**Autonomous transport robot with touchscreen**

**Who needs it**
- Small warehouses, workshops and laboratories that order equipment from a catalogue and have no robot engineers.
- Staff now push boxes between rooms by hand. They want to load a flat deck, tap a destination and walk away.

**What it does**
- Carries 80 kg. The load's centre of gravity may lie anywhere in a central zone 450 mm long and 200 mm wide.
- Drives at 1.2 m/s and runs 7 hours on a charge.
- Climbs 5° ramps fully laden, and holds itself there without power.
- Crosses floor joints up to 5 mm high.
- Shows a 10.1-inch touchscreen to a standing adult, with its centre 900 to 1,150 mm above the floor.

**Size and mass**
- At most 600 mm wide, 900 mm long and 1,300 mm high.
- Turns on the spot in a 1.0 m aisle.
- Deck no higher than 350 mm, for lifting by hand.
- At most 60 kg empty.

**Safety and rough use**
- Stops before a person in its path, and whenever power is lost.
- Emergency stop within reach both low on the body and at the screen.
- People will lean on the screen's support. With the robot laden, it must bear a 200 N push 0.9 m above the floor without damage.

**Where it works**
- Indoors, on hard floors that are mopped wet.

**What it must fit**
- The body's stop, start, main switch and charging socket are standard 22 mm panel devices (IEC 60947-5-1), which buyers can replace from stock.

**Business**
- 200 a year.
- A mid-priced product: cost matters, but not at the expense of a repairable machine.

**Design reasoning**

## What 80 kg and a 5° ramp ask for

I first allow 45 kg for the empty robot. The groups add up to more: frame 16, drives 9, casters 2, battery 6, shell 6, deck 6, mast 3 and electronics 4, or 52 kg. I therefore size for 132 kg laden.

- Climbing 5°: 132 × 9.81 × sin 5° = 113 N, plus about 25 N of rolling drag, makes 138 N.
- Worst caster: 785 N of payload plus a 47 N share of the robot, or 832 N.
- Worst driven wheel: 830 N, if a hump in the floor lifts the laden robot onto both of them with the payload 100 mm off centre.
- Mast: 200 N, 600 mm above the deck.

## Where the wheels go

| Choice | Taken | Alternative | Why it loses |
|---|---|---|---|
| Driven wheels | Pair at mid-length, caster at each corner | Pair 150 mm from the rear, casters in front | The front corners sweep a 1.3 m circle; the aisle is 1.0 m |
| Their mounting | Sprung swing arms | Fixed in the frame | At the foot of a 5° ramp they hang 12.8 mm clear and lose drive |
| Motor | In the hub, no reducer | In-line gearmotor, some 150 mm long | Only 82 mm lies between tyre and frame rail, and the brake needs part of it |

With the pair in the middle, the rounded corners sweep 0.89 m. The casters stand rigidly on the frame and carry the payload, so the deck doesn't sink under load.

## Keeping the driven tyres on the floor

Each arm pivots 210 mm behind its axle. The spring presses 66 mm ahead of the axle with 88 N. The tyre load is 88 × 276/210 plus 4.5 kg of arm and wheel, or 160 N, whatever stands on the deck.

Driving unloads a leading arm by 85/210 of the pull. At a friction of 0.6 each tyre gives 0.6 × 160/(1 + 0.6 × 0.405) = 77 N, so the pair gives 154 N against the 138 N needed.

The arm swings 3.5° each way, which moves the wheel 210 × sin 3.5° = 12.8 mm. That just covers the ramp's foot and crest. At full droop the spring loses 34 N and the pair still pulls about 110 N. The robot is then pitched by only half the ramp's angle and needs about 80 N.

The wheel's offset of 73.5 mm twists the arm: 160 N × 73.5 mm over bushes 20 mm apart is 590 N, or 4 MPa on each 12 × 12 mm dry-running bush. In the 830 N case a bush sees about 22 MPa, and the arm bends with 42 N·m at the axle seat. The 12 mm of metal above the axle, less the dowel's hole, sees about 67 MPa in bending, and the twist's 61 N·m adds about 65 MPa in shear: together 131 MPa, where 6061-T6 yields at 240. The spring's rod then pulls with 631 N on the 3 mm base plate, 31 mm from the rail; that spot is to be tested.

## Torque at the hub

On the ramp each wheel needs 138/2 × 0.085 = 5.9 N·m. The motor gives 6 N·m continuously and 16 at peak. At 810°/s the 170 mm tyre runs at 1.2 m/s.

The bearings, 6002 and 6003, sit either side of the tyre's middle, so neither takes more than about 460 N of the 830 N; side loads in turns come on top. A spring-applied 10 N·m brake sits between arm and motor; parking on 5° needs 4.8 N·m. It shuts whenever power fails.

## Carrying the deck to the casters

Two rails and two bulkheads slot together on a base plate, with the battery between the rails. Four posts rise to the deck, and two channel beams hold the casters.

- Caster beam: with the wheel swung outward, 832 N × 99.5 mm gives at most 95 MPa at its window.
- Rail, with the payload at a corner of its zone and the front caster on that side off the floor: 940 N × 85 mm / 392 mm³ = 204 MPa at its lowest step, counting neither beam nor plate. S235 yields at 235.
- Deck rib, with the load 65 mm beyond a post: 617 N × 65 mm / 829 mm³ = 48 MPa at the screw boss's hole, without help from the plate. Softened by the weld, 6063-T6 yields at about 65.

## A mast that people lean on

The mast is a welded 120 × 45 mm box, slid over a socket in the deck. Pushed backward, it bears on the socket's top edge and pulls on the two lower M4 screws: 200 × 508/78/2 = 650 N each. A 5 mm doubler spreads that pull to the flanks. Its full height would bend at 650 N × 26 mm / 329 mm³ = 51 MPa, but the pull sits near its lower edge, and weld-softened 5052 yields at about 65. Beside the lowest hatch opening, at its screw holes, the box sees about 22 MPa.

The head leans back 24°, with the screen's centre 1,030 mm up.

## Seeing and stopping

The laser scanner looks out through the 56 mm gap between body cover and deck. A safety relay reads both stop buttons, the bumper edges, the scanner's fields and the wheels' speed. The stop buttons cut torque, contactor and brake supply together.

## Making 200 a year

That volume doesn't repay moulds or press tools, so most pieces are cut sheet, sawn tube or machined bar.

| Pieces | Material | Process | What it asks of the shape |
|---|---|---|---|
| Base plate, rails, bulkheads, beams, forks, posts | S235 | Laser, brake, saw; welded | Tabs and half-laps that locate the parts |
| Swing arms, drums, motor covers, stator carriers | 6061-T6 | Mill, turn | Related seats cut in one set-up |
| Axles, pivot pins | C45 | Turn; axles also milled | Diameters stepped for assembly |
| Wheel springs | Spring steel | Coil | Closed ends |
| Shell, covers, mast, deck plate and skirt | 5052-H32 | Laser, bend or roll; mostly welded | Constant thickness, open seams |
| Deck ribs, mast socket | 6063-T6 | Saw, drill, mill | Stock sections |
| Deck bosses | 6061-T6 | Turn | Bevel for the weld |
| Camera pockets, light channels, side plate | PA12 | Powder printing | Compound angles cost nothing |
| Light lenses | Acrylic | Laser, hot bend | One thickness |

Casters, tyres, motor cores, brakes, bearings, battery, driver, computer, scanner, cameras and screen are bought.

## Cables that move and cables that part

Each motor's three phase cores and sensor cable leave through the hollow axle, with a loop for the arm's travel. The mast's cables part at a coupler behind a hatch, drop through the socket and run under the deck. They enter the body by a long slot in one post, into which the finished loom is laid sideways.

## Building and servicing it

Clinch nuts go into bare sheets first; then the frame, shell, deck and mast are welded and coated. Casters and arms follow, then the motors from below and the springs from above. Battery, loaded trays, shell, covers, deck and mast come last. A battery change means taking off the deck, so it is a workshop job.

## Verdict on the brief

| Target | Verdict |
|---|---|
| 80 kg in the central zone | Met at rest on the level: the zone ends 38 mm inside the nearest caster contact, and the stresses above hold. For emergency braking, at up to 2 × 10/0.085 = 235 N, the load's greatest height is to be worked out. Braking down a ramp with the load at the zone's front edge is to be tested |
| 1.2 m/s | Met: it needs 14.1 rad/s, and 200 W at 6 N·m means 33 |
| Climb 5° | To be tested: 154 N against 138 N at assumed friction |
| Hold on 5° without power | To be tested: the brakes need 4.8 of their 10 N·m, but the tyres need a friction of 0.41 |
| 5 mm joints | Missed from rest: the front casters need about 300 N. Crossing on the move is to be tested; if it has stopped against a joint, its program must back it off and take a run, which isn't in the model yet |
| 7 hours | Missed without pauses: the devices take about 62 W and driving 25 N × 1.2 m/s = 30 W before losses, or 644 of 640 Wh, without the rear scanner's draw. At a mean 80 W it is 560 Wh, to be tested. The battery must grow, unless the buyer accepts pauses |
| Size | Met: 520 × 790 × 1,132 mm, before the feet asked for below widen it |
| 1.0 m aisle | To be tested: the body sweeps 0.89 m. A turning field of 0.5 m radius would fill the whole aisle, and the walls would stop the robot; it is set to 0.47 m, so it spans 2 × 0.47 = 0.94 m and leaves 30 mm to each wall. Whether scanner and steering are exact enough for that is to be tested |
| Deck and screen height | Met: 303 and 1,030 mm |
| 60 kg empty | About 52 kg by sum; to be weighed |
| 200 N push, laden | Missed: with the payload at an edge of its zone, the robot can tip over that edge. Mast's strength not shown for a push backward until the doubler is worked out, and thickened if need be; forward and sideways to be tested |
| Stop for a person | Forward, to be tested: longest stop estimated at 1.62 m, field 1.8 m. Backward, missed: at up to 0.15 m/s only the bumper stops it, on contact. Turning, missed: the scanner doesn't see the rear corners, and its field reaches only 20 mm past the front ones, which move at up to 0.12 × 0.45/0.212 = 0.25 m/s; if someone steps in, it may be the bumper that stops them, on contact. A second scanner must watch the rear, in turns too, with a field that still lets it dock |
| Floors mopped wet | To be tested: housings catch the tyres' spray, but the base plate has open air slots, and wet grip is unknown |
| Stop on power loss | Met on the level: the brakes shut by spring. On a ramp to be tested, since it hangs on the tyres' grip |
| Two stop buttons | Met: 204 mm up on the front, and 1.1 m up on the head |
| 22 mm devices | Holes met: 22.3 mm. A 50 A switch and a socket with drive inhibit are still to be found from stock in that size |
| Mid-range cost | Not costed |
| Repairable | Met for casters, motors, battery and electronics, which unscrew; how to renew the bonded tyres is to be worked out |
| Tap a destination | Not shown: navigation that needs no robot engineer is still to be written |

The model below has neither the feet nor the safety-rated scanners, front and rear, that are asked for here, and can't be released without them. The weak spots are my own trade-offs:

- The scanner isn't safety-rated, so detecting people is not a proven safety function. It and the rear one must be safety-rated types; these are dearer and bigger, so their room under the deck is to be worked out.
- A push of about 70 N on the empty robot's mast starts to lift the front casters, and about 155 N tips it. With the payload at an edge of its zone, less than 200 N toward that edge can tip the laden robot too, be it backward, forward or sideways. Rigid feet at the four corners, outside the casters and standing out past the body's sides, must keep this and the lifted nose below from tipping it over. Their reach and height are to be worked out, since they must clear 5° ramps and 5 mm joints, and stay within 600 mm of width and the 0.89 m sweep.
- A load of some 47 kg on the very rear edge lifts the nose.
- Ramp traction and wheel travel have little in hand.

design.py (build123d, millimetres) builds the pieces and their assembly, and ends with product, the parts list, where each made piece names the folder of its shop programs. Its other words: bodies: what moves as one, the first standing still; joins: how the copies of a body hold; joints: a tree, each at 0 in the pose drawn; stops: copies that meet at the end of a range; rolls: how it runs on the floor; springs: their two ends; cables: drawn only; order: each copy with the way it comes from, and how far; show: about six seconds of the product at work; along: threaded on before the wire is fixed; carries: the load of its use; yearly: how many are made in a year; spec: the ratings, loads, sizes and flows of such a product; drives: what moves each axis; tools: tool points with their payload. Part 1 of 4:

FILE: design.py
"""Autonomous transport robot: 80 kg flat deck, two braked hub motors on sprung arms, four casters, mast with a 10.1-inch touchscreen.

The mast is at the front (-y) and +x is the robot's left. The origin lies on the floor between the drive wheels.
"""
from math import cos, radians, sin, tan

from build123d import *


SIDES = (1, -1)  # left, right
ENDS = (-1, 1)  # front, rear
SKIN, PLATE = 2, 3  # sheet of the covers; sheet of frame, deck and trays
CLEAR = {3: 3.4, 4: 4.5, 5: 5.5, 6: 6.6, 8: 9}  # ISO 273 medium
CLINCH_HOLE = {3: 4.2, 4: 5.4, 6: 8.7}
STANDOFF_D = {3: 4.2, 4: 7.1}
CSK_HEAD = 2.24  # ISO 10642: head diameter over thread diameter
WELD_GAP = 0.2
EDGE_BREAK = 0.3  # on the cut edges that a hand meets

# Body
BODY_W, BODY_L, CORNER_R = 500, 770, 60
FLOOR_Z, SHELL_TOP = 60, 220
COVER_TOP = SHELL_TOP + SKIN
ARCH_R, ARCH_LIP = 88, 8
RIM_W = 26
FOOT_L, FOOT_W, FOOT_INSET = 60, 25, 16  # tabs that hold the shell on the base plate
FOOT_X, FOOT_Y, FOOT_HOLE, FOOT_WASHER = 80, 138, 6, (4.3, 12, 1.6)  # the wide holes let the welded shell find its place
COVER_SCREW_INSET, COVER_SCREW_X, COVER_SCREW_Y = 17, 167, 255
BUMPER_Z, BUMPER_H, BUMPER_PROUD, BUMPER_END = 58, 22, 10, 95
BUMPER_LEAD_X, BUMPER_LEAD_Z, BUMPER_BOOT = -135, BUMPER_Z + BUMPER_H / 2, (6, 6)
COVER_SEAM, POST_PLAY = 0.6, 2
RECESS_W, RECESS_Z, RECESS_DEPTH, RECESS_SLOPE = 250, 180, 20, 20
BUTTON_X, BUTTON_Z, BLANK_X, BLANK_D = 95, 204, 55, 12
STOP_STEM, STOP_H = 11, 22  # the mushroom stays 8 behind the bumper's face
BREAKER_HOLE, RELEASE_X = 12.2, 27  # in the rear recess
DOCK_Z, DOCK_WINDOW, DOCK_BODY, DOCK_PROUD, DOCK_SCREW = 145, (100, 36), (124, 44, 12), 3, 56  # charging contacts in the rear wall
DOCK_PAD, DOCK_PAD_PITCH, DOCK_PAD_SINK, DOCK_STUD = (90, 10, 3), 20, 1, (30, 5, 4)  # stud: from the middle, diameter, height of its terminal
PANEL_HOLE, HEAD_PANEL_HOLE = 22.3, 16.2  # IEC 60947-5-1
LIGHT_Z, LIGHT_H, LIGHT_X, LIGHT_Y, LIGHT_SLANT = 208, 11, 168, 266, 16
LENS_T, LENS_PLAY = 3, 0.3
CHANNEL_H, CHANNEL_DEPTH, CHANNEL_WALL, CHANNEL_ROOM = 16, 11, 2, 8
FRONT_EYE_Z, FRONT_EYE_W, FRONT_EYE_H, FRONT_EYE_DEPTH, FRONT_EYE_TILT = 143, 100, 60, 16, 23
FRONT_CAMERA, FRONT_CAMERA_UP = (66, 17, 16), 25  # width, height, depth; how far up the pocket's slope
POCKET_WALL, POCKET_PLAY, POCKET_FLANGE = 2.5, 0.3, (130, 68, 3)
CAMERA_SCREW_X, CAMERA_PLUG_HOLE, USB_C = 22, (16, 11), (8.4, 2.6, 6.2)  # the hole passes a USB-C plug's body, 12.35 x 6.5
FLAP_Y, FLAP_Z, FLAP_L, FLAP_H, FLAP_T, FLAP_SCREW = 214, 180, 128, 24, 4, 54
FLAP_HOOK, SERVICE_PORT, SERVICE_SCREW = 52, (36, 10), 28
ANTENNA_Y, ANTENNA_D, ANTENNA_H = 330, 80, 7
SCANNER_Y, SCANNER_D = -316, 48
SCANNER_Z, SCANNER_TOP, SCANNER_SCREW = 190, 272, 20

# Deck
DECK_TOP, DECK_EDGE = 303, 25
POST, POST_X, POST_Y = 30, 175, 160
POST_WALL, POST_R, CAP_T = 3, 4, 8
POST_SLOT, POST_SLOT_Z = (16, 94), 223  # one open slot in the front left post, so that the finished loom is laid in from the side
RIB_W, RIB_H, RIB_WALL, BOSS_D, VENT_D = 40, 20, 3, 24, 4
RIB_L, CROSS_RIB_Y = 726, (-100, 120, 340)
POST_TOP = DECK_TOP - PLATE - RIB_H
SOCKET_W, SOCKET_D, SOCKET_WALL, SOCKET_H, SOCKET_NOTCH, SOCKET_NOTCH_R = 100, 35, 5, 92, (50, 17), 6
DOUBLER_T, DOUBLER_Z, WELD_BEVEL = 5, 3, 2

# Mast; heights are above the deck, depths behind the mast's front face
MAST_Y, MAST_W, MAST_D = -366, 120, 45
NECK_Z, NECK_L, NECK_LEAN, NECK_R = 487, 116, 13, 160
FACE_L, FACE_LEAN, BROW_R = 237, 24, 110
NAPE_Z, NAPE_LEAN, NAPE_R, POLL_R = 470, 5, 300, 100
HEAD_W, HEAD_R = 274, 12
FLARE_Z, FLARE_ANGLE, FLARE_R, CHEEK_R = 505, 27, 270, 130
MAST_SCREW_X, MAST_SCREW_Z, MAST_HOLE = 32, (14, 74), 5
GLASS, GLASS_R, GLASS_T, SCREEN_DOWN = (248, 168), 8, 1.5, 96
SCREEN_BODY, SCREEN_SCREW = (236, 156, 18), (92, 28)
GASKET_T, GASKET_FITTED = 2, 1.4  # foam under the glass
SCREEN_CLAMP_L, SCREEN_CLAMP_X = 80, (82, 124)
HEAD_HATCH, HEAD_OPENING, HEAD_HATCH_DOWN, HEAD_HATCH_SCREW = (240, 144), (206, 118), 88, (112, 62)
NECK_HATCH, NECK_OPENING, NECK_HATCH_UP, NECK_HATCH_SCREW = (124, 92), (96, 76), 75, (55, 36)
PLUG_HATCH, PLUG_OPENING, PLUG_HATCH_UP, PLUG_HATCH_SCREW = (112, 104), (80, 88), 170, (48, 42)  # over the mast's coupler
NECK_EYE_UP, NECK_EYE_W, NECK_EYE_H, NECK_EYE_TILT = 44, 92, 46, 40
NECK_CAMERA, NECK_CAMERA_AT = (80, 22, 20), (11.5, -8.5)  # its face's middle: up and out from the window's middle
NECK_EYE_SCREW, NECK_STANDOFF, NECK_EYE_GRIP = (38, -18), 30, 10
HEAD_STOP_X, HEAD_STOP_BACK = 105, 29

# Wheels
AXLE_Z, WHEEL_X, TYRE_W = 85, 212, 46
CASTER_X, CASTER_Y, CASTER_D, CASTER_W, TRAIL = 175, 293, 65, 34, 30
TREAD_GROOVES, TREAD_PITCH, TREAD_GROOVE = 3, 7, (1.2, 0.8)  # of a caster's wheel
CASTER_H, CASTER_PLATE, CASTER_HOLES = 88, (84, 64, 3), (64, 44)

# Hub motor; z runs outward from the middle of the tyre
RIM_D, RIM_Z, CONE_D, WHEEL_FACE_D, WHEEL_FACE_Z = 137, 24, 130, 106, 32
SPOKES, SPOKE_W, SPOKE_H, SPOKE_R, WHEEL_EDGE, HUB_RING_D, HUB_HOLE_D = 4, 4, 2, 2.5, 1.5, 26, 19
SEAT_D, SEAT_Z = 132, 21  # tyre seat
ROTOR_D, ROTOR_Z, MAGNETS, MAGNET_T, AIR_GAP = 116, 13, 30, 3, 0.5
MAGNET_END_Z, ROTOR_PLAY = -17, 0.08  # the magnets overhang the stack up to the Hall board
STATOR_D, STATOR_BORE, STACK_Z, COIL_Z, SLOTS = 103, 66, 12, 16, 27
DRUM_ROOM_D, DRUM_FLOOR_Z, BEARING_RELIEF_D = 108, 18, 27
OUTER_BEARING, INNER_BEARING = (15, 32, 9), (17, 35, 10)  # 6002 and 6003
DRUM_SEAT_D, LID_SEAT_D = OUTER_BEARING[1] - 0.01, INNER_BEARING[1] - 0.01  # M7, since the outer rings turn
JOURNAL_PLAY, END_FLOAT, STATOR_PRESS = 0.01, 0.2, 0.08  # g6: the inner rings stand still and slide, so nothing is pressed through the balls
MANDREL_TAP, STATOR_PIN, STATOR_PIN_Z, STATOR_PIN_PROUD = 10, (3, 6), -8, 1.4  # M6 in the axle's nose; the dowel that clocks the core
LID_D, LID_T, LID_LIP, LID_FLOOR_Z, LID_BOSS_D, LID_BOSS_Z = 136, 5, 3, -22.5, 50, -38
LID_SQUARE, LID_SQUARE_Z = 42, -29  # drives the brake's disc
LID_PCD, LID_SCREWS, LID_TAP = 124, 6, 13
AXLE_D, AXLE_END_Z, AXLE_FLAT, AXLE_FLAT_Z, AXLE_BORE, AXLE_BORE_Z = 16, -86, 7, -57, 9, -5
AXLE_PIN, AXLE_PIN_PRESS, AXLE_PIN_SEAT = (6, 14), 0.03, (6.1, 5.5)  # the dowel that holds the axle endwise in its arm; seat: its blind hole in the axle, and that hole's floor
COLLAR_D, CARRIER_BORE, CARRIER_PRESS, CARRIER_CUP_D = 22, 20, 0.04, 58
AXLE_SLOT, AXLE_SLOT_Z = (8, 18), -12  # where the cables leave the axle
KEY, KEY_Z, KEY_SEAT, KEY_TOP = (6, 12), 7.5, 6.5, 12.8  # DIN 6885 A 6 x 6 x 12
KEY_SEAT_W = KEY[0] - 0.03  # P9
CARRIER_HOLE_R, CARRIER_HOLE_D = 21, 10
ENCODER_SCREW, ENCODER_RING, ENCODER_SINK = (12, 23), (35, 45, 2.5), 0.5
HALL_R, HALL_ARC, BOARD_T = (35, 51), 110, 1.6
HALL_PLUG_R, ENCODER_PLUG_ANGLE = 39.5, 22
HALL_SCREW, HALL_EAR, HALL_SPACER = (19, 16), 9, 17  # two ears, on spacers that stand on the carrier
BRAKE_D, BRAKE_L, BRAKE_SCREW, BRAKE_TAP = 90, 28, 35, 10
DISC_D, DISC_T, DISC_Z, DISC_PLAY = 74, 5, -37, 0.1
LEAD_IN = 0.5

# Suspension: the frame stands on its four casters, and each drive wheel hangs on a sprung swing arm
# The springs and the arms' own weight press the tyres down with 320 N together, which leaves 190 N of the empty robot on the casters.
# At a friction of 0.6 the tyres then pull with 154 N and brake with 254 N; the laden robot needs 138 N to climb 5 degrees.
ARM_X, ARM_W, PIVOT_Y, SWING = 138.5, 32, 210, 3.5
ARM_BOSS_R, ARM_TOP, ARM_BLOCK, ARM_NOSE = 15, 20, 24, (-105, 4)  # from the axle; nose: its end and its underside
ARM_R, CLAMP_GAP, CLAMP_SCREW, CLAMP_L = 8, 0.5, (9.5, 15), 46
PIN_D, PIN_PLAY, PIN_PRESS, PIN_HEAD, CLIP = 12, 0.04, 0.04, (18, 3), (9, 18.5, 1.1)  # DIN 6799 9
BUSH, BUSH_PRESS, FORK_T, FORK_PLAY, FORK_BEHIND = (14, 12, 20, 1), 0.08, 4, 0.5, 20  # bush: diameter, length, flange
BUSH_BORE = PIN_D + BUSH_PRESS + 0.05  # as sold; it closes to 12 E10 in the arm's H7 seat, ISO 3547
FORK_W = ARM_W + 2 * (BUSH[3] + FORK_PLAY + FORK_T)
SPRING_Y, SPRING_D, SPRING_WIRE, SPRING_COILS, SPRING_FREE = -66, 28, 2.5, 12, 123  # 2 N/mm and 88 N as fitted
SPRING_SEAT, ROD_ROOM_D, GUIDE_FLANGE, GUIDE_BORE = (29, 3), 14, (30, 4), 10.2  # the counterbore and the hole in the arm; the guide above
ROD, ROD_HEAD, ROD_THREAD, ROD_HOLE = (10, 120), (16, 7, 5), (8, 13), 8.4  # ISO 7379 shoulder screw; head: diameter, height, key
BUFFER_D, BUFFER_H, BUFFER_STUD, BUFFER_GRIP = 20, 10, 8, 0.4
HOUSING_R, HOUSING_X, HOUSING_LAND, HOUSING_NOTCH = 102, 239, 3, (98, 62)  # notch round the brake: width, and top above the axle
HOUSING_FOOT, HOUSING_SCREW = 20, (169, 77)

# Frame
BASE_INSET, CASTER_WELL_D, WHEEL_WELL_X, BRAKE_WELL_X, CLAMP_WELL = 3, 116, 182, 151, (119, 27)
WELL_CORNER_R = 2
RAIL_X, RAIL_TOP, RAIL_TAB_Y, BULKHEAD_TAB_X, TAB_L = 105.5, 150, (-290, 0, 215), (-50, 50), 30
BULKHEAD_Y, BULKHEAD_W, BULKHEAD_TOP, HALF_LAP_Z, SLOT_PLAY = POST_Y + (POST + PLATE) / 2, 396, 165, 105, 0.2
ARM_WINDOW_Z, KEY_HOLE = 105, 12  # where the arm passes the rear bulkhead; the way through the rail to the brake's screws
BEAM_L, BEAM_W, BEAM_H, BEAM_T, BEAM_WINDOW = 2 * CASTER_X + CASTER_PLATE[0], 110, 22, 4, (150, 70)
GROMMET_X, GROMMET_Z, GROMMET_HOLE = 128, 132, 30
SPEAKER_Y, SPEAKER_SCREW_X = -212, 33

# Electrics
BATTERY, BATTERY_POLE, BATTERY_PLAY, PAD = (200, 250, 115), (60, 100, 8), 1.5, (100, 40, 4)
BATTERY_DATA_X = 38
CUSHION, CUSHION_FITTED = (200, 44, 10), 7  # foam under the strap
STRAP_W, STRAP_FOOT, STRAP_SCREW = 50, 28, (14, 145)
STRAP_H = BATTERY[2] + CUSHION_FITTED + SKIN
TRAY_Y, TRAY_SIZE, TRAY_STANDOFF, TRAY_SCREW_X, TRAY_SCREW_Y = 265, (430, 160), 25, 86, (263, 323)
TRAY_Z = CASTER_H + TRAY_STANDOFF
TRAY_TOP = TRAY_Z + PLATE
REAR_TRAY_INSET, REAR_TRAY_END = 7, 356
BRACKET_W, BRACKET_L, BRACKET_FOOT, BRACKET_SCREW_X = 76, 54, 22, 50
COMPUTER, COMPUTER_AT, COMPUTER_SCREW = (120, 110, 45), (-154, -255), 37.5  # VESA 75
BOARD, BOARD_AT, BOARD_SCREW, BOARD_STANDOFF = (120, 90), (152, -250), (55, 40), 12
BOARD_Z = TRAY_Z + BOARD_STANDOFF
BOARD_PLUGS = {"supply": (38, 37), "dock": (16, 38), "can": (-16, 38), "screen": (-36, 38), "computer": (-53, 20), "relay": (-53, -20),
               "scanner": (-40, -38), "light 2": (-26, -38), "light 4": (-14, -38), "light 1": (18, -38), "light 3": (38, -38)}
BOARD_HOLES, BOARD_HOLE_D = [(k * BOARD_SCREW[0], e * BOARD_SCREW[1]) for e in ENDS for k in (-1, 0, 1)], 3.2
DRIVER, DRIVER_AT, DRIVER_SCREW = (150, 97, 31), (0, 275), (65, 30)
CONTACTOR_AT, FUSE_AT, CHARGE_AT, PRECHARGE_AT, RESISTOR_AT, RELAY_AT, EAR_SCREW = (165, 243), (170, 315), (180, 202), (170, 283), (0, 204), (-165, 270), 32
COUPLER = (40, 50, 17)  # the mast's plug, behind the lowest hatch
SPEAKER_SLOT = (30, 12)


# ---------------------------------------------------------------- places worked out from the sizes

def place(origin, z_dir=(0, 0, 1), x_dir=None):
    return Location(Plane(origin, x_dir=x_dir, z_dir=z_dir))


def corners(x, y):
    return [(i * x, j * y) for j in ENDS for i in SIDES]


def leaning(start, length, lean):
    """The point so far up a line that leans back from the upright by that angle."""
    return Vector(start) + Vector(sin(radians(lean)), cos(radians(lean))) * length


def mast_face(point, lean, way=-1):
    """A place on the mast's front (way -1) or back (way 1): y runs up the sheet and z out of it."""
    return place((0, point.X, point.Y), (0, way * cos(radians(lean)), -way * sin(radians(lean))), (-way, 0, 0))


NECK = Vector(0, NECK_Z)
BROW = leaning(NECK, NECK_L, -NECK_LEAN)
CROWN = leaning(BROW, FACE_L, FACE_LEAN)
CROWN_BACK = leaning(CROWN, MAST_D, FACE_LEAN + 90)
NAPE = Vector(MAST_D, NAPE_Z)
POLL = leaning(NAPE, (CROWN_BACK - NAPE).cross(leaning((0, 0), 1, FACE_LEAN)).Z / -sin(radians(FACE_LEAN + NAPE_LEAN)), -NAPE_LEAN)
FRONT_LINE = [(0, 0), NECK, BROW, CROWN], [NECK_R, BROW_R]
BACK_LINE = [(MAST_D, 0), NAPE, POLL, CROWN_BACK], [NAPE_R, POLL_R]
CHEEK_Z = FLARE_Z + (HEAD_W - MAST_W) / 2 / tan(radians(FLARE_ANGLE))
SIDE_LINE = [(MAST_W / 2, 0), (MAST_W / 2, FLARE_Z), (HEAD_W / 2, CHEEK_Z), (HEAD_W / 2, CROWN.Y + 10)], [FLARE_R, CHEEK_R]

MAST = Pos(0, MAST_Y, DECK_TOP)
HEAD = mast_face(CROWN, FACE_LEAN)
SCREEN_WINDOW = HEAD * Pos(0, -SCREEN_DOWN)
SCREEN = SCREEN_WINDOW * Pos(0, 0, GASKET_FITTED)
HEAD_STOP = HEAD * place((HEAD_STOP_X, 0, -HEAD_STOP_BACK), (0, 1, 0))
HEAD_BACK = mast_face(leaning(CROWN_BACK, -HEAD_HATCH_DOWN, FACE_LEAN), FACE_LEAN, 1)
NECK_BACK = mast_face(leaning(NAPE, NECK_HATCH_UP, -NAPE_LEAN), -NAPE_LEAN, 1)
PLUG_BACK = mast_face(Vector(MAST_D, PLUG_HATCH_UP), 0, 1)
HATCHES = [(HEAD_BACK, HEAD_OPENING, HEAD_HATCH_SCREW), (NECK_BACK, NECK_OPENING, NECK_HATCH_SCREW), (PLUG_BACK, PLUG_OPENING, PLUG_HATCH_SCREW)]
NECK_EYE = mast_face(leaning(NECK, NECK_EYE_UP, -NECK_LEAN), -NECK_LEAN)
NECK_LENS = Pos(0, *NECK_CAMERA_AT) * Rot(NECK_EYE_TILT, 0, 0)
MAST_SCREWS = [(s * MAST_SCREW_X, z) for z in MAST_SCREW_Z for s in SIDES]
SOCKET_Y = MAST_Y + SKIN + DOUBLER_T + SOCKET_D / 2

FRONT_EYE = place((0, -BODY_L / 2, FRONT_EYE_Z), (0, -1, 0), (1, 0, 0))
FRONT_LENS = Pos(0, -FRONT_EYE_H / 2) * Rot(-FRONT_EYE_TILT, 0, 0) * Pos(0, FRONT_CAMERA_UP)
FLAP = place((-BODY_W / 2, FLAP_Y, FLAP_Z), (-1, 0, 0), (0, -1, 0))
DOCK = place((0, BODY_L / 2, DOCK_Z), (0, 1, 0), (-1, 0, 0))
DOCK_PADS = [Rot(0, 0, turn) * Pos(0, DOCK_PAD_PITCH / 2, DOCK_PROUD - DOCK_PAD_SINK) for turn in (0, 180)]  # plus, minus
DOCK_GRIP = DOCK_PROUD - DOCK_PAD_SINK + SKIN + DOCK_BODY[2]
FEET = corners(BODY_W / 2 - FOOT_INSET, FOOT_Y) + corners(FOOT_X, BODY_L / 2 - FOOT_INSET)
RIM_SCREWS = [*((COVER_SCREW_X, e * (BODY_L / 2 - COVER_SCREW_INSET)) for e in ENDS), *((BODY_W / 2 - COVER_SCREW_INSET, k * COVER_SCREW_Y) for k in (-1, 0, 1))]
COVER_SCREWS = [(s * x, s * y) for s in SIDES for x, y in RIM_SCREWS]
HALF_COVER_SCREWS = {e: [(x, y) for x, y in COVER_SCREWS if e * (y + POST_Y) > 0] for e in ENDS}
POSTS = corners(POST_X, POST_Y)
CASTERS = corners(CASTER_X, CASTER_Y)
CASTER_SCREWS = corners(CASTER_HOLES[0] / 2, CASTER_HOLES[1] / 2)
CLAMP_SCREWS = corners(*CLAMP_SCREW)
STRAP_SCREWS = corners(*STRAP_SCREW)
HOUSING_SCREWS = corners(*HOUSING_SCREW)
HALL_SCREWS = [(-HALL_SCREW[0], s * HALL_SCREW[1]) for s in SIDES]
DROOP_REACH = (ARM_NOSE[1] - (FLOOR_Z + BUFFER_H - AXLE_Z) * cos(radians(SWING))) / sin(radians(SWING))  # from the pivot to where the nose comes down on its buffer
DROOP_BUFFERS = [(s * ARM_X, PIVOT_Y - DROOP_REACH + BUFFER_D / 2) for s in SIDES]
SPRINGS = [(s * ARM_X, SPRING_Y) for s in SIDES]
SEAT_FLOOR = ARM_BOSS_R - SPRING_SEAT[1]
ROD_TOP = FLOOR_Z + ROD[1]
SPRING_Z, SPRING_TOP = AXLE_Z + SEAT_FLOOR, ROD_TOP - GUIDE_FLANGE[1]
SPRING_FITTED = SPRING_TOP - SPRING_Z
BUMP_Z = round(AXLE_Z + SEAT_FLOOR / cos(radians(SWING)) + (PIVOT_Y - SPRING_Y + BUFFER_D / 2) * tan(radians(SWING)), 1)  # where the spring's seat comes up to its buffer
GUIDE_L = ROD_TOP - BUMP_Z - BUFFER_H
AXLE_PIN_Z = ARM_X - WHEEL_X
LID_HOLES = [(LID_PCD / 2 * cos(radians(a)), LID_PCD / 2 * sin(radians(a))) for a in range(0, 360, 360 // LID_SCREWS)]
HUBS = [place((s * WHEEL_X, 0, AXLE_Z), (s, 0, 0), (0, s, 0)) for s in SIDES]
BRACKET_SCREWS = [(s * BRACKET_SCREW_X, SCANNER_Y) for s in SIDES]
COMPUTER_SCREWS = [(COMPUTER_AT[0] + x, COMPUTER_AT[1] + y) for x, y in corners(COMPUTER_SCREW, COMPUTER_SCREW)]
BOARD_SCREWS = [(BOARD_AT[0] + x, BOARD_AT[1] + y) for x, y in BOARD_HOLES]
DRIVER_SCREWS = [(DRIVER_AT[0] + x, DRIVER_AT[1] + y) for x, y in corners(*DRIVER_SCREW)]
EAR_SCREWS = [(x + s * EAR_SCREW, y) for x, y in (CONTACTOR_AT, FUSE_AT, CHARGE_AT, PRECHARGE_AT, RESISTOR_AT, RELAY_AT) for s in SIDES]
TRAY_SCREWS = {e: [(s * TRAY_SCREW_X, e * y) for y in TRAY_SCREW_Y for s in SIDES] for e in ENDS}
UP = (Align.CENTER, Align.CENTER, Align.MIN)
DOWN = (Align.CENTER, Align.CENTER, Align.MAX)
CUT = Mode.SUBTRACT


# ---------------------------------------------------------------- sketches that several pieces share

def rounded_line(points, radii, offset=0):
    """Lines and arcs through the corners, rounded by the radii, and moved to the left by the offset."""
    points = [Vector(p) for p in points]
    ways = [(b - a).normalized() for a, b in zip(points, points[1:])]
    lefts = [Vector(-w.Y, w.X) for w in ways]
    edges, last = [], points[0] + lefts[0] * offset
    for k, radius in enumerate(radii):
        turn = 1 if ways[k].cross(ways[k + 1]).Z > 0 else -1
        reach = radius * tan(radians(ways[k].get_angle(ways[k + 1]) / 2))
        centre, arm = points[k + 1] - ways[k] * reach + lefts[k] * turn * radius, offset - turn * radius
        start, middle, end = (centre + v.normalized() * arm for v in (lefts[k], lefts[k] + lefts[k + 1], lefts[k + 1]))
        edges += [Edge.make_line(last, start), Edge.make_three_point_arc(start, middle, end)]
        last = end
    return edges + [Edge.make_line(last, points[-1] + lefts[-1] * offset)]


def between(one, other):
    """The face between two lines that run the same way."""
    face = Face(Wire([*one, *other, Edge.make_line(one[0] @ 0, other[0] @ 0), Edge.make_line(one[-1] @ 1, other[-1] @ 1)]))
    return face if face.normal_at().Z > 0 else -face


def bent(points, radii, thickness, start=0):
    """The section of a bent sheet, which lies to the left of the line through the corners."""
    return between(rounded_line(points, radii, start), rounded_line(points, radii, start + thickness))


def plan(inset=0):
    """The body's outline from above."""
    with BuildSketch() as outline:
        RectangleRounded(BODY_W - 2 * inset, BODY_L - 2 * inset, CORNER_R - inset)
    return outline.sketch


def round_corner(inset, depth, x, y):
    """A band inside the front left corner, from x on the front to y on the side."""
    return bent([(x, -BODY_L / 2), (BODY_W / 2, -BODY_L / 2), (BODY_W / 2, -y)], [CORNER_R], depth, inset)


def half_section(*points):
    """The section of a turned piece, from (diameter, z) corners."""
    with BuildSketch(Plane.XZ) as section:
        with BuildLine():
            Polyline(*((d / 2, z) for d, z in points), close=True)
        make_face()
    return section.sketch


def tube_section(width, height, wall, radius=0):
    with BuildSketch() as section:
        if radius:
            RectangleRounded(width, height, radius)
            RectangleRounded(width - 2 * wall, height - 2 * wall, radius - wall, mode=CUT)
        else:
            Rectangle(width, height)
            Rectangle(width - 2 * wall, height - 2 * wall, mode=CUT)
    return section.sketch


def hat_section(width, height, foot):
    """A strap of SKIN with two feet; width and height are outside sizes."""
    w, r = width / 2, SKIN
    return bent([(w + foot, SKIN), (w, SKIN), (w, height), (-w, height), (-w, SKIN), (-w - foot, SKIN)], [r, r + SKIN, r + SKIN, r], SKIN)


def border(faces):
    """The edges where these faces, taken as one, end."""
    edges = [edge for face in faces for edge in face.edges()]
    return [edge for edge in edges if edges.count(edge) == 1]


# ---------------------------------------------------------------- frame: one weldment

def make_base_plate():
    with BuildPart() as base:
        with BuildSketch() as outline:
            add(plan(BASE_INSET))
            with Locations(*((s * (WHEEL_WELL_X + ARCH_R / 2), 0) for s in SIDES)):
                RectangleRounded(ARCH_R, 2 * ARCH_R, 6, mode=CUT)
            with Locations(*((s * (BRAKE_WELL_X + ARCH_R / 2), 0) for s in SIDES)):
                RectangleRounded(ARCH_R, HOUSING_NOTCH[0], 4, mode=CUT)
            with Locations(*((s * (CLAMP_WELL[0] + ARCH_R / 2), 0) for s in SIDES)):
                RectangleRounded(ARCH_R, 2 * CLAMP_WELL[1], 4, mode=CUT)
            steps = (BODY_W / 2 - BASE_INSET, ARCH_R), (WHEEL_WELL_X, HOUSING_NOTCH[0] / 2), (BRAKE_WELL_X, CLAMP_WELL[1])
            fillet([outline.vertices().sort_by_distance(corner)[0] for step in steps for corner in corners(*step)], WELL_CORNER_R)
            with Locations(*CASTERS):
                Circle(CASTER_WELL_D / 2, mode=CUT)
            with Locations(*((s * RAIL_X, y) for s in SIDES for y in RAIL_TAB_Y)):
                Rectangle(PLATE + SLOT_PLAY, TAB_L + SLOT_PLAY, mode=CUT)
            with Locations(*((x, e * BULKHEAD_Y) for e in ENDS for x in BULKHEAD_TAB_X)):
                Rectangle(TAB_L + SLOT_PLAY, PLATE + SLOT_PLAY, mode=CUT)
            with Locations((0, SPEAKER_Y)):  # speaker grille
                with GridLocations(0, 8, 1, 5):
                    SlotOverall(36, 4, mode=CUT)
            with Locations((0, CASTER_Y)):  # air inlet under the motor driver
                with GridLocations(12, 0, 11, 1):
                    SlotOverall(70, 5, rotation=90, mode=CUT)
            with Locations(*FEET):
                Circle(FOOT_HOLE / 2, mode=CUT)
            with Locations(*DROOP_BUFFERS):  # M6
                Circle(3, mode=CUT)
            with Locations(*SPRINGS):
                Circle(ROD_HOLE / 2, mode=CUT)
            with Locations(*HOUSING_SCREWS):  # M4
                Circle(2, mode=CUT)
            with Locations(*POSTS):  # drains
                Circle(3, mode=CUT)
            with Locations(*STRAP_SCREWS):
                Circle(CLINCH_HOLE[4] / 2, mode=CUT)
            with Locations(*((s * SPEAKER_SCREW_X, SPEAKER_Y) for s in SIDES)):  # M3
                Circle(1.5, mode=CUT)
        extrude(amount=PLATE)
    return base.part


def make_rail():
    """Runs the length of the frame; x is along the robot and y is the height above the base plate."""
    top = RAIL_TOP - FLOOR_Z
    end, step, shoulder = CASTER_Y + BEAM_W / 2, CASTER_Y - BEAM_W / 2 - SLOT_PLAY, TRAY_Y - TRAY_SIZE[1] / 2 - 1

    def steps(e):
        tray, beam = TRAY_Z - FLOOR_Z, CASTER_H - FLOOR_Z
        return [(e * x, y) for x, y in ((end, 0), (end, beam), (step, beam), (step, tray), (shoulder, tray), (shoulder, top))]

    with BuildPart() as rail:
        with BuildSketch():
            Polygon(*steps(1), *steps(-1)[::-1], align=None)
            with Locations(*((e * BULKHEAD_Y, top) for e in ENDS)):
                Rectangle(PLATE + SLOT_PLAY, 2 * (RAIL_TOP - HALF_LAP_Z) + SLOT_PLAY, mode=CUT)
            with Locations(*((e * 110, top / 2) for e in ENDS)):
                RectangleRounded(90, 46, 12, mode=CUT)
            with Locations(*((e * BRAKE_SCREW, AXLE_Z - FLOOR_Z) for e in ENDS)):
                Circle(KEY_HOLE / 2, mode=CUT)
            with Locations(*((y, 0) for y in RAIL_TAB_Y)):
                Rectangle(TAB_L, 2 * PLATE - 1)
        extrude(amount=PLATE / 2, both=True)
    return rail.part


def make_bulkhead():
    top = BULKHEAD_TOP - FLOOR_Z
    with BuildPart() as wall:
        with BuildSketch() as outline:
            Rectangle(BULKHEAD_W, top, align=(Align.CENTER, Align.MIN))
            fillet(outline.vertices().group_by(Axis.Y)[-1], 6)
            with Locations(*((s * RAIL_X, 0) for s in SIDES)):
                Rectangle(PLATE + SLOT_PLAY, 2 * (HALF_LAP_Z - FLOOR_Z) + SLOT_PLAY, mode=CUT)
            with Locations((0, top / 2)):
                RectangleRounded(160, 60, 12, mode=CUT)
            with Locations(*((s * GROMMET_X, GROMMET_Z - FLOOR_Z) for s in SIDES)):
                Circle(GROMMET_HOLE / 2, mode=CUT)
            with Locations(*((x, 0) for x in BULKHEAD_TAB_X)):
                Rectangle(TAB_L, 2 * PLATE - 1)
        extrude(amount=PLATE / 2, both=True)
    return wall.part


def make_rear_bulkhead():
    """The swing arms pass through it."""
    with BuildPart() as wall:
        add(make_bulkhead())
        with BuildSketch():
            with Locations(*((s * ARM_X, 0) for s in SIDES)):
                RectangleRounded(FORK_W - 2 * FORK_T, 2 * (ARM_WINDOW_Z - FLOOR_Z), 3)
        extrude(amount=PLATE, both=True, mode=CUT)
    return wall.part


def make_caster_beam():
    """A channel across the rails, with two casters under it and a tray's standoffs on it."""
    w = BEAM_W / 2
    with BuildPart() as beam:
        extrude(Plane.YZ * bent([(-w, BEAM_H), (-w, 0), (w, 0), (w, BEAM_H)], [2 * BEAM_T] * 2, BEAM_T), BEAM_L / 2, both=True)
        with Locations(*((x, y - CASTER_Y) for x, y in TRAY_SCREWS[1])):
            Hole(STANDOFF_D[4] / 2)
        with Locations(*((s * CASTER_X + x, y) for s in SIDES for x, y in CASTER_SCREWS)):
            Hole(CLINCH_HOLE[6] / 2)
        with BuildSketch():
            RectangleRounded(*BEAM_WINDOW, 12)
        extrude(amount=BEAM_T, mode=CUT)
    return beam.part


def make_pivot_fork():
    """Welded to the base plate and to the back of the rear bulkhead."""
    w, pin, ahead = FORK_W / 2, AXLE_Z - FLOOR_Z, PIVOT_Y - BULKHEAD_Y - PLATE / 2
    top = pin + ARM_BOSS_R
    with BuildPart() as fork:
        extrude(Plane.XZ.offset(-FORK_BEHIND) * bent([(-w, top), (-w, 0), (w, 0), (w, top)], [2 * FORK_T] * 2, FORK_T), ahead + FORK_BEHIND)
        fillet(fork.edges().filter_by(Axis.X).group_by(Axis.Z)[-1].group_by(Axis.Y)[-1], 6)
        with Locations(Plane.YZ * Pos(0, pin)):
            Hole(PIN_D / 2)
    return fork.part


def make_post():
    with BuildPart() as post:
        extrude(tube_section(POST, POST, POST_WALL, POST_R), POST_TOP - FLOOR_Z)
    return post.part


def make_cable_post():
    with BuildPart() as post:
        add(make_post())
        with BuildSketch(Plane.YZ):
            with Locations((0, POST_SLOT_Z - FLOOR_Z)):
                SlotOverall(POST_SLOT[1], POST_SLOT[0], rotation=90)
        extrude(amount=-POST, mode=CUT)
    return post.part


def make_post_cap():
    """Welded into the top of a post and dressed flush."""
    size = POST - 2 * POST_WALL - SLOT_PLAY
    with BuildPart() as cap:
        with BuildSketch():
            RectangleRounded(size, size, 3)
            Circle(4, mode=CUT)  # M8
        extrude(amount=CAP_T)
    return cap.part


# ---------------------------------------------------------------- suspension

def arm_outline():
    """The swing arm from the side, about the axle."""
    under, r, (nose, chin), belly = -AXLE_FLAT + CLAMP_GAP, ARM_BOSS_R, ARM_NOSE, BRAKE_SCREW + ARM_R
    with BuildSketch() as outline:
        Polygon((nose, chin), (-belly - r, chin), (-belly, under), (PIVOT_Y - 3 * r, under), (PIVOT_Y - r, -r), (PIVOT_Y + r, -r), (PIVOT_Y + r, r),
                (ARM_BLOCK + r, r), (ARM_BLOCK, ARM_TOP), (-ARM_BLOCK, ARM_TOP), (-ARM_BLOCK - r, r), (nose, r), align=None)
        fillet(outline.vertices().group_by(Axis.X)[0], 2)
        fillet([v for v in outline.vertices() if v.X > nose + ARM_R], ARM_R)
        Circle(AXLE_D / 2, mode=CUT)
        Rectangle(AXLE_D, AXLE_D, align=(Align.CENTER, Align.MAX), mode=CUT)
    return outline.sketch


def make_swing_arm():
    with BuildPart() as arm:
        extrude(Plane.YZ * arm_outline(), ARM_W / 2, both=True)
        with Locations(*(place((s * ARM_W / 2, PIVOT_Y, 0), (s, 0, 0)) for s in SIDES)):
            CounterSinkHole(BUSH[0] / 2, BUSH[0] / 2 + LEAD_IN, counter_sink_angle=90)
        with Locations(*(place((0, e * BRAKE_SCREW, 0), (1, 0, 0)) for e in ENDS)):
            Hole(CLEAR[5] / 2)
        with Locations(*CLAMP_SCREWS):
            Hole(CLEAR[6] / 2)
        Hole((AXLE_PIN[0] - AXLE_PIN_PRESS) / 2)
        with Locations((0, SPRING_Y, ARM_BOSS_R)):
            CounterBoreHole(ROD_ROOM_D / 2, SPRING_SEAT[0] / 2, SPRING_SEAT[1])
    return arm.part


def make_wheel_spring():
    with BuildPart() as spring:
        with BuildSketch():
            Circle(SPRING_D / 2)
            Circle(SPRING_D / 2 - SPRING_WIRE, mode=CUT)
        extrude(amount=SPRING_FITTED)
    return spring.part


GUIDE_SIDE = [(BUFFER_D - 2 * LEAD_IN, -GUIDE_L), (BUFFER_D, LEAD_IN - GUIDE_L), (BUFFER_D, -GUIDE_FLANGE[1]), (GUIDE_FLANGE[0], -GUIDE_FLANGE[1]), (GUIDE_FLANGE[0], 0)]


def make_spring_guide():
    """Hangs under the rod's head. Its flange is the spring's upper seat, and its end backs the bump buffer."""
    with BuildPart() as guide:
        revolve(half_section(*GUIDE_SIDE, (GUIDE_BORE + 2 * LEAD_IN, 0), (GUIDE_BORE, -LEAD_IN), (GUIDE_BORE, -GUIDE_L)))
    return guide.part


def make_axle_clamp():
    """Bears on the axle's flat, takes the motor's torque and keeps the axle up on its dowel; its screws are drawn to 4 N m."""
    with BuildPart() as clamp:
        with BuildSketch():
            RectangleRounded(ARM_W, CLAMP_L, 4)
            with Locations(*CLAMP_SCREWS):  # M6
                Circle(3, mode=CUT)
        extrude(amount=CAP_T)
    return clamp.part


PIN_GROOVE_Z = -FORK_W - 0.6
PIN_END_Z = PIN_GROOVE_Z - 4


def make_pivot_pin():
    """Its neck is tight in the fork's outer leg, so that the bushes turn and the pin stands."""
    d, (head, high), c = PIN_D - PIN_PLAY, PIN_HEAD, LEAD_IN
    groove = PIN_GROOVE_Z - CLIP[2] - 0.1
    with BuildPart() as pin:
        revolve(half_section((0, high), (head - 2 * c, high), (head, high - c), (head, 0), (PIN_D + PIN_PRESS, 0), (PIN_D + PIN_PRESS, c - FORK_T), (d, -FORK_T),
                             (d, PIN_GROOVE_Z), (CLIP[0], PIN_GROOVE_Z), (CLIP[0], groove), (d, groove), (d, PIN_END_Z + 2 * c), (d - 4 * c, PIN_END_Z), (0, PIN_END_Z)))
    return pin.part


def arch_strip(radius, width):
    """A strip rolled about the axle, with straight legs down to the base plate."""
    leg = FLOOR_Z - AXLE_Z
    with BuildPart() as strip:
        with BuildSketch():
            with BuildLine():
                for r in (radius, radius + SKIN):
                    Line((-r, leg), (-r, 0))
                    ThreePointArc((-r, 0), (0, r), (r, 0))
                    Line((r, 0), (r, leg))
                for s in SIDES:
                    Line((s * radius, leg), (s * (radius + SKIN), leg))
            make_face()
        extrude(amount=width)
    return strip.part


def make_wheel_housing():
    """Keeps what the tyre throws off out of the body."""
    return arch_strip(HOUSING_R, HOUSING_X - WHEEL_WELL_X)


def make_housing_wall():
    """Closes the wheel housing on its inner side, and stands on two feet astride the brake."""
    r, leg, (wide, top) = HOUSING_R + SKIN + HOUSING_LAND, FLOOR_Z - AXLE_Z, HOUSING_NOTCH
    with BuildPart() as wall:
        extrude(Plane.ZY * bent([(-HOUSING_FOOT, leg), (0, leg), (0, 0)], [2 * SKIN], SKIN), r, both=True)
        with BuildSketch():
            Circle(r)
            Rectangle(2 * r, r, align=(Align.CENTER, Align.MAX), mode=CUT)
        extrude(amount=-SKIN)
        with BuildSketch():
            SlotOverall(2 * top, wide, rotation=90)
            Rectangle(wide, AXLE_Z, align=(Align.CENTER, Align.MAX))
        extrude(amount=-HOUSING_FOOT, mode=CUT)
        with Locations(*(place((e * HOUSING_SCREW[1], leg + SKIN, HOUSING_SCREW[0] - WHEEL_WELL_X), (0, 1, 0)) for e in ENDS)):
            Hole(CLEAR[4] / 2)
    return wall.part


# ---------------------------------------------------------------- hub motor

DRUM_BEARING_TOP = DRUM_FLOOR_Z + OUTER_BEARING[2]
LID_BEARING_Z = LID_FLOOR_Z - INNER_BEARING[2]
LID_Z = -SEAT_Z - LID_T
ENCODER_Z = DRUM_FLOOR_Z + ENCODER_SINK
LIP_D, STATOR_SEAT_D = ROTOR_D - ROTOR_PLAY, STATOR_BORE + STATOR_PRESS
NOSE_D, JOURNAL_D = OUTER_BEARING[0] - JOURNAL_PLAY, INNER_BEARING[0] - JOURNAL_PLAY
DRUM_SEAT = [(SEAT_D - 2, -SEAT_Z), (SEAT_D, 1 - SEAT_Z), (SEAT_D, SEAT_Z), (RIM_D, SEAT_Z), (RIM_D, RIM_Z - LEAD_IN)]
DRUM_FRONT = [(WHEEL_FACE_D, WHEEL_FACE_Z), (CONE_D, RIM_Z), (RIM_D - 2 * LEAD_IN, RIM_Z), (RIM_D, RIM_Z - LEAD_IN)]
DRUM_BORE = [(ROTOR_D + 1, -SEAT_Z), (ROTOR_D, LEAD_IN - SEAT_Z), (ROTOR_D, ROTOR_Z), (DRUM_ROOM_D, ROTOR_Z), (DRUM_ROOM_D, DRUM_FLOOR_Z),
             (ENCODER_RING[1] + 0.2, DRUM_FLOOR_Z), (ENCODER_RING[1] + 0.2, ENCODER_Z), (DRUM_SEAT_D + 1, ENCODER_Z), (DRUM_SEAT_D, ENCODER_Z + LEAD_IN), (DRUM_SEAT_D, DRUM_BEARING_TOP),
             (BEARING_RELIEF_D, DRUM_BEARING_TOP), (BEARING_RELIEF_D, DRUM_BEARING_TOP + 1), (HUB_HOLE_D, DRUM_BEARING_TOP + 1), (HUB_HOLE_D, WHEEL_FACE_Z)]
LID_LIP_SIDE = [(LIP_D - 1, LID_LIP - SEAT_Z), (LIP_D, LID_LIP - SEAT_Z - LEAD_IN), (LIP_D, -SEAT_Z), (LID_D, -SEAT_Z), (LID_D, LID_Z + LEAD_IN)]
LID_BACK = [(LID_BOSS_D - 2, LID_BOSS_Z), (LID_BOSS_D, LID_BOSS_Z + 1), (LID_BOSS_D, LID_SQUARE_Z), (LID_BOSS_D + 6, LID_Z), (LID_D - 1, LID_Z), (LID_D, LID_Z + LEAD_IN)]
LID_BORE = [(ROTOR_D - 6, LID_LIP - SEAT_Z), (ROTOR_D - 6, LID_FLOOR_Z), (LID_SEAT_D + 1, LID_FLOOR_Z), (LID_SEAT_D, LID_FLOOR_Z - LEAD_IN),
            (LID_SEAT_D, LID_BEARING_Z), (BEARING_RELIEF_D, LID_BEARING_Z), (BEARING_RELIEF_D, LID_BOSS_Z)]
CARRIER_SEAT_D = CARRIER_BORE + CARRIER_PRESS
AXLE_NOSE = [(NOSE_D - 1, DRUM_BEARING_TOP + LEAD_IN), (NOSE_D, DRUM_BEARING_TOP), (NOSE_D, DRUM_FLOOR_Z), (CARRIER_SEAT_D - 1, DRUM_FLOOR_Z),
             (CARRIER_SEAT_D, DRUM_FLOOR_Z - 1), (CARRIER_SEAT_D, 0), (COLLAR_D, 0)]
AXLE_TAIL = [(AXLE_D - 1, AXLE_END_Z), (AXLE_D, AXLE_END_Z + LEAD_IN), (AXLE_D, LID_BEARING_Z - 1.5), (JOURNAL_D, LID_BEARING_Z - LEAD_IN),
             (JOURNAL_D, LID_FLOOR_Z + END_FLOAT), (COLLAR_D, LID_FLOOR_Z + END_FLOAT)]
CARRIER_RIM = [(STATOR_SEAT_D - 1, -STACK_Z), (STATOR_SEAT_D, LEAD_IN - STACK_Z), (STATOR_SEAT_D, STACK_Z), (STATOR_BORE + 3, STACK_Z), (STATOR_BORE + 3, STACK_Z + 1.5)]
CARRIER_CUP = [(CARRIER_CUP_D, -STACK_Z), (CARRIER_CUP_D, 0), (CARRIER_BORE + 1, 0), (CARRIER_BORE, LEAD_IN), (CARRIER_BORE, STACK_Z + 1.5)]
CARRIER_TOP = CARRIER_RIM[-1][1]
BRAKE_Z = ARM_X + ARM_W / 2 - WHEEL_X


def wheel_pockets():
    """The hollows between the spokes."""
    with BuildSketch() as pockets:
        Circle(WHEEL_FACE_D / 2 - WHEEL_EDGE)
        Circle(HUB_RING_D / 2, mode=CUT)
        with PolarLocations(0, SPOKES):
            Rectangle(WHEEL_FACE_D, SPOKE_W, align=(Align.MIN, Align.CENTER), mode=CUT)
        fillet(pockets.vertices(), SPOKE_R)
    return pockets.sketch


def make_wheel_drum():
    with BuildPart() as drum:
        revolve(half_section(*DRUM_SEAT, *DRUM_FRONT[-2::-1], *DRUM_BORE[::-1]))
        extrude(Plane.XY.offset(WHEEL_FACE_Z) * wheel_pockets(), -SPOKE_H, mode=CUT)
        with Locations(*((x, y, -SEAT_Z) for x, y in LID_HOLES)):  # M4
            Cylinder(2, LID_TAP, align=UP, mode=CUT)
            Cylinder(3.3 / 2, LID_TAP + 2, align=UP, mode=CUT)
    return drum.part

def make_motor_cover():
    with BuildPart() as lid:
        revolve(half_section(*LID_LIP_SIDE, *LID_BACK[-2::-1], *LID_BORE[::-1]))
        with BuildSketch(Plane.XY.offset(LID_BOSS_Z)):
            Circle(LID_BOSS_D)
            Rectangle(LID_SQUARE, LID_SQUARE, mode=CUT)
        extrude(amount=LID_SQUARE_Z - LID_BOSS_Z, mode=CUT)
        with Locations(*(place((x, y, LID_Z), (0, 0, -1)) for x, y in LID_HOLES)):
            CounterSinkHole(CLEAR[4] / 2, 4 * CSK_HEAD / 2, counter_sink_angle=90)
    return lid.part


def make_axle():
    """A mandrel screwed to its nose runs ahead through the drum's bearing, and leads the stator into the magnets."""
    with BuildPart() as axle:
        revolve(half_section((0, AXLE_NOSE[0][1]), *AXLE_NOSE, *AXLE_TAIL[::-1], (AXLE_BORE + 1, AXLE_END_Z), (AXLE_BORE, AXLE_END_Z + LEAD_IN), (AXLE_BORE, AXLE_BORE_Z), (0, AXLE_BORE_Z + 1.6)))
        with Locations((0, 0, AXLE_NOSE[0][1])):  # M6
            Cylinder(3, MANDREL_TAP, align=DOWN, mode=CUT)
            Cylinder(2.5, MANDREL_TAP + 2, align=DOWN, mode=CUT)
        with Locations((0, -AXLE_FLAT, AXLE_FLAT_Z)):
            Box(AXLE_D, 2, AXLE_FLAT_Z - AXLE_END_Z, align=(Align.CENTER, Align.MAX, Align.MAX), mode=CUT)
        with Locations(place((0, AXLE_PIN_SEAT[1], AXLE_PIN_Z), (0, 1, 0))):
            Cylinder(AXLE_PIN_SEAT[0] / 2, AXLE_D / 2, align=UP, mode=CUT)
        with BuildSketch(Plane.XZ.offset(KEY_SEAT)):
            with Locations((0, KEY_Z)):
                SlotOverall(KEY[1], KEY_SEAT_W, rotation=90)
        extrude(amount=KEY[0], mode=CUT)
        with BuildSketch(Plane.YZ):
            with Locations((0, AXLE_SLOT_Z)):
                SlotOverall(AXLE_SLOT[1], AXLE_SLOT[0], rotation=90)
        extrude(amount=COLLAR_D, both=True, mode=CUT)
    return axle.part


def make_stator_carrier():
    with BuildPart() as carrier:
        revolve(half_section(*CARRIER_RIM, *CARRIER_CUP[::-1]))
        Box(KEY[0], KEY_TOP, CARRIER_TOP, align=(Align.CENTER, Align.MAX, Align.MIN), mode=CUT)
        with Locations(*((s * CARRIER_HOLE_R, 0) for s in SIDES)):
            Hole(CARRIER_HOLE_D / 2)
        with Locations(*((s * ENCODER_SCREW[0], ENCODER_SCREW[1]) for s in SIDES), *HALL_SCREWS):  # M3
            Hole(1.5)
        with Locations(place((CARRIER_CUP_D / 2 - 1, 0, STATOR_PIN_Z), (1, 0, 0))):
            Cylinder(STATOR_PIN[0] / 2, STATOR_PIN[1], align=UP, mode=CUT)
    return carrier.part


def make_hall_board():
    """Its two screws centre it and clock it to the carrier, as the dowel does the stator's teeth."""
    with BuildPart() as board:
        with BuildSketch() as outline:
            with BuildLine():
                inner, outer = (CenterArc((0, 0), r, -HALL_ARC / 2, HALL_ARC) for r in HALL_R)
                for end in (0, 1):
                    Line(inner @ end, outer @ end)
            make_face()
            for x, y in HALL_SCREWS:
                SlotCenterPoint(Vector(-x, y) * 1.25, (-x, y), HALL_EAR)
            fillet([v for v in outline.vertices() if abs(Vector(v).length - HALL_R[0]) < 1e-3 and v.X > (inner @ 0).X + 1], 1.5)
            with Locations(*((-x, y) for x, y in HALL_SCREWS)):
                Circle(BOARD_HOLE_D / 2, mode=CUT)
        extrude(amount=BOARD_T)
    return board.part


# ---------------------------------------------------------------- trays and brackets

def make_front_tray():
    with BuildPart() as tray:
        with BuildSketch():
            RectangleRounded(*TRAY_SIZE, 8)
            with Locations((0, TRAY_Y)):
                with Locations(*TRAY_SCREWS[-1], *COMPUTER_SCREWS):
                    Circle(CLEAR[4] / 2, mode=CUT)
                with Locations(*BRACKET_SCREWS):
                    Circle(CLINCH_HOLE[4] / 2, mode=CUT)
                with Locations(*BOARD_SCREWS):
                    Circle(STANDOFF_D[3] / 2, mode=CUT)
                with Locations((0, SPEAKER_Y)):
                    SlotOverall(*SPEAKER_SLOT, mode=CUT)
        extrude(amount=PLATE)
    return tray.part


def make_rear_tray():
    front = TRAY_Y - TRAY_SIZE[1] / 2
    with BuildPart() as tray:
        with BuildSketch() as outline:
            with Locations((0, -TRAY_Y)):
                add(plan(REAR_TRAY_INSET))
                with Locations((0, (front + REAR_TRAY_END) / 2)):
                    Rectangle(BODY_W, REAR_TRAY_END - front, mode=Mode.INTERSECT)
                fillet(outline.vertices().group_by(Axis.Y)[0], 8)
                with Locations(*TRAY_SCREWS[1], *DRIVER_SCREWS):
                    Circle(CLEAR[4] / 2, mode=CUT)
                with Locations(*EAR_SCREWS):
                    Circle(CLINCH_HOLE[4] / 2, mode=CUT)
        extrude(amount=PLATE)
    return tray.part


def make_scanner_bracket():
    with BuildPart() as bracket:
        extrude(Plane.XZ * hat_section(BRACKET_W, SCANNER_Z - TRAY_TOP, BRACKET_FOOT), BRACKET_L / 2, both=True)
        with Locations(*((s * BRACKET_SCREW_X, 0) for s in SIDES)):
            Hole(CLEAR[4] / 2)
        with Locations(*((s * SCANNER_SCREW, s * SCANNER_SCREW) for s in SIDES)):
            Hole(CLEAR[3] / 2)
    return bracket.part


def make_battery_strap():
    """Squeezes the cushion on the battery's top by three tenths of its thickness."""
    with BuildPart() as strap:
        extrude(Plane.YZ * hat_section(BATTERY[1] + 2 * (SKIN + BATTERY_PLAY), STRAP_H, STRAP_FOOT), STRAP_W / 2, both=True)
        with Locations(*STRAP_SCREWS):
            Hole(CLEAR[4] / 2)
    return strap.part


def make_battery_pad():
    with BuildPart() as pad:
        with BuildSketch():
            RectangleRounded(*PAD[:2], 4)
        extrude(amount=PAD[2])
    return pad.part


def make_battery_cushion():
    with BuildPart() as cushion:
        with BuildSketch():
            RectangleRounded(*CUSHION[:2], 4)
        extrude(amount=CUSHION[2])
    return cushion.part


def make_control_board():
    with BuildPart() as board:
        with BuildSketch():
            RectangleRounded(*BOARD, 3)
            with Locations(*BOARD_HOLES):
                Circle(BOARD_HOLE_D / 2, mode=CUT)
        extrude(amount=BOARD_T)
    return board.part


# ---------------------------------------------------------------- shell, cover and lights

def light_outline(play=0):
    """A corner light from the side: square on the robot's end, slanted on its flank."""
    low, high, tip = LIGHT_Z - LIGHT_H / 2 + play, LIGHT_Z + LIGHT_H / 2 - play, -LIGHT_Y - 3 * play
    with BuildSketch() as outline:
        Polygon((-BODY_L / 2 - 1, low), (tip, low), (tip, low + 2), (tip - LIGHT_SLANT, high), (-BODY_L / 2 - 1, high), align=None)
    return outline.sketch


def make_shell(dressed=True):
    """One strip, closed by a weld at the back. Its outer edges are dressed by hand, with the welds."""
    relief = 2 * SKIN + 1
    with BuildPart() as shell:
        with BuildSketch(Plane.XY.offset(FLOOR_Z)):
            add(plan())
            add(plan(SKIN), mode=CUT)
        extrude(amount=SHELL_TOP - FLOOR_Z)
        for k, (x, y) in enumerate(FEET):
            inward = (-x, 0, 0) if k < 4 else (0, -y, 0)
            foot = Plane((x, y, FLOOR_Z), x_dir=inward, z_dir=(0, 0, 1))
            with Locations(foot * Pos(-FOOT_INSET, 0)):
                Box(4 * SKIN, FOOT_L + 2 * SKIN, relief, align=UP, mode=CUT)
            extrude(foot.location * Rot(90, 0, 0) * bent([(-FOOT_INSET, relief), (-FOOT_INSET, 0), (FOOT_W - FOOT_INSET, 0)], [2 * SKIN], SKIN), FOOT_L / 2, both=True)
        with Locations(*((x, y, FLOOR_Z) for x, y in FEET)):
            Cylinder(CLINCH_HOLE[4] / 2, SKIN, align=UP, mode=CUT)
        with BuildSketch(Plane.YZ):  # wheel arches
            with Locations((0, AXLE_Z)):
                Circle(ARCH_R)
                Rectangle(2 * ARCH_R, AXLE_Z, align=(Align.CENTER, Align.MAX))
        extrude(amount=BODY_W, both=True, mode=CUT)
        with Locations((0, 0, RECESS_Z)):
            Box(RECESS_W, BODY_L, SHELL_TOP, align=UP, mode=CUT)
        with BuildSketch(Plane.YZ.offset(LIGHT_X), Plane.YZ.offset(-BODY_W / 2)):
            add(light_outline())
            mirror(about=Plane.YZ)
        extrude(amount=BODY_W / 2 - LIGHT_X, mode=CUT)
        with Locations(FRONT_EYE):
            Box(FRONT_EYE_W + 2 * POCKET_WALL, FRONT_EYE_H + 2 * POCKET_WALL, SKIN, align=DOWN, mode=CUT)
        with Locations((0, BODY_L / 2, 0)):  # seam
            Box(WELD_GAP, 4 * SKIN, SHELL_TOP, align=UP, mode=CUT)
        if dressed:
            outside = [f for f in shell.faces() if f.area > FOOT_L * FOOT_W and f.normal_at().dot(f.center() - (0, 0, f.center().Z)) > CORNER_R]
            chamfer([e for e in border(outside) if not FLOOR_Z + EDGE_BREAK < e.center().Z < FLOOR_Z + 2 * relief], EDGE_BREAK)
        with BuildSketch(Plane(FLAP)):  # under the side plate
            RectangleRounded(*SERVICE_PORT, 1)
            with Locations(*((s * SERVICE_SCREW, 0) for s in SIDES)):
                Circle(CLEAR[3] / 2)
            with Locations((FLAP_SCREW, 0)):
                Circle(CLINCH_HOLE[3] / 2)
            with Locations((5 - FLAP_HOOK, 0)):
                Rectangle(10, 13)
        extrude(amount=-SKIN, mode=CUT)
        with BuildSketch(Plane(DOCK)):
            RectangleRounded(*DOCK_WINDOW, 4)
            with Locations(*((s * DOCK_SCREW, 0) for s in SIDES)):
                Circle(CLEAR[3] / 2)
        extrude(amount=-SKIN, mode=CUT)
        with BuildSketch(Plane.XZ):  # the bumpers' leads
            with Locations((BUMPER_LEAD_X, BUMPER_LEAD_Z)):
                Circle(BUMPER_BOOT[0] / 2 + 0.5)
        extrude(amount=BODY_L, both=True, mode=CUT)
    return shell.part


def make_shell_rim():
    """Welded inside the shell's top edge; the cover lies on it."""
    x, y, start = BODY_W / 2, BODY_L / 2, RECESS_W / 2 + SKIN
    with BuildPart() as rim:
        extrude(bent([(start, -y), (x, -y), (x, y), (start, y)], [CORNER_R] * 2, RIM_W, SKIN + WELD_GAP / 2), SKIN)
        with Locations(*RIM_SCREWS):
            Hole(CLINCH_HOLE[3] / 2)
    return rim.part


def make_arch_lip():
    return arch_strip(ARCH_R, -ARCH_LIP)


def button_panel(*holes):
    """The back and sill of a recess; y = 0 is the shell's outer face. holes: (x, diameter) between the two large ones."""
    sill = RECESS_Z + (RECESS_DEPTH - SKIN) * tan(radians(RECESS_SLOPE))
    with BuildPart() as panel:
        extrude(Plane.YZ * bent([(RECESS_DEPTH, SHELL_TOP), (RECESS_DEPTH, sill), (SKIN, RECESS_Z)], [SKIN], SKIN), RECESS_W / 2, both=True)
        with BuildSketch(Plane.XZ):
            for x, d in (*((s * BUTTON_X, PANEL_HOLE) for s in SIDES), *holes):
                with Locations((x, BUTTON_Z)):
                    Circle(d / 2)
        extrude(amount=-RECESS_DEPTH - SKIN, mode=CUT)
    return panel.part


def make_recess_panel():
    """Carries the stop and start buttons."""
    return button_panel(*((s * BLANK_X, BLANK_D) for s in SIDES))


def make_rear_panel():
    """Carries the main switch, the charge socket, two breakers and the brakes' release."""
    return button_panel(*((s * BLANK_X, BREAKER_HOLE) for s in SIDES), (RELEASE_X, HEAD_PANEL_HOLE))


def make_recess_cheek():
    with BuildPart() as cheek:
        Box(RECESS_DEPTH + 2 * SKIN, SHELL_TOP - RECESS_Z + 3 * SKIN, SKIN, align=(Align.MIN, Align.MAX, Align.CENTER))
    return cheek.part
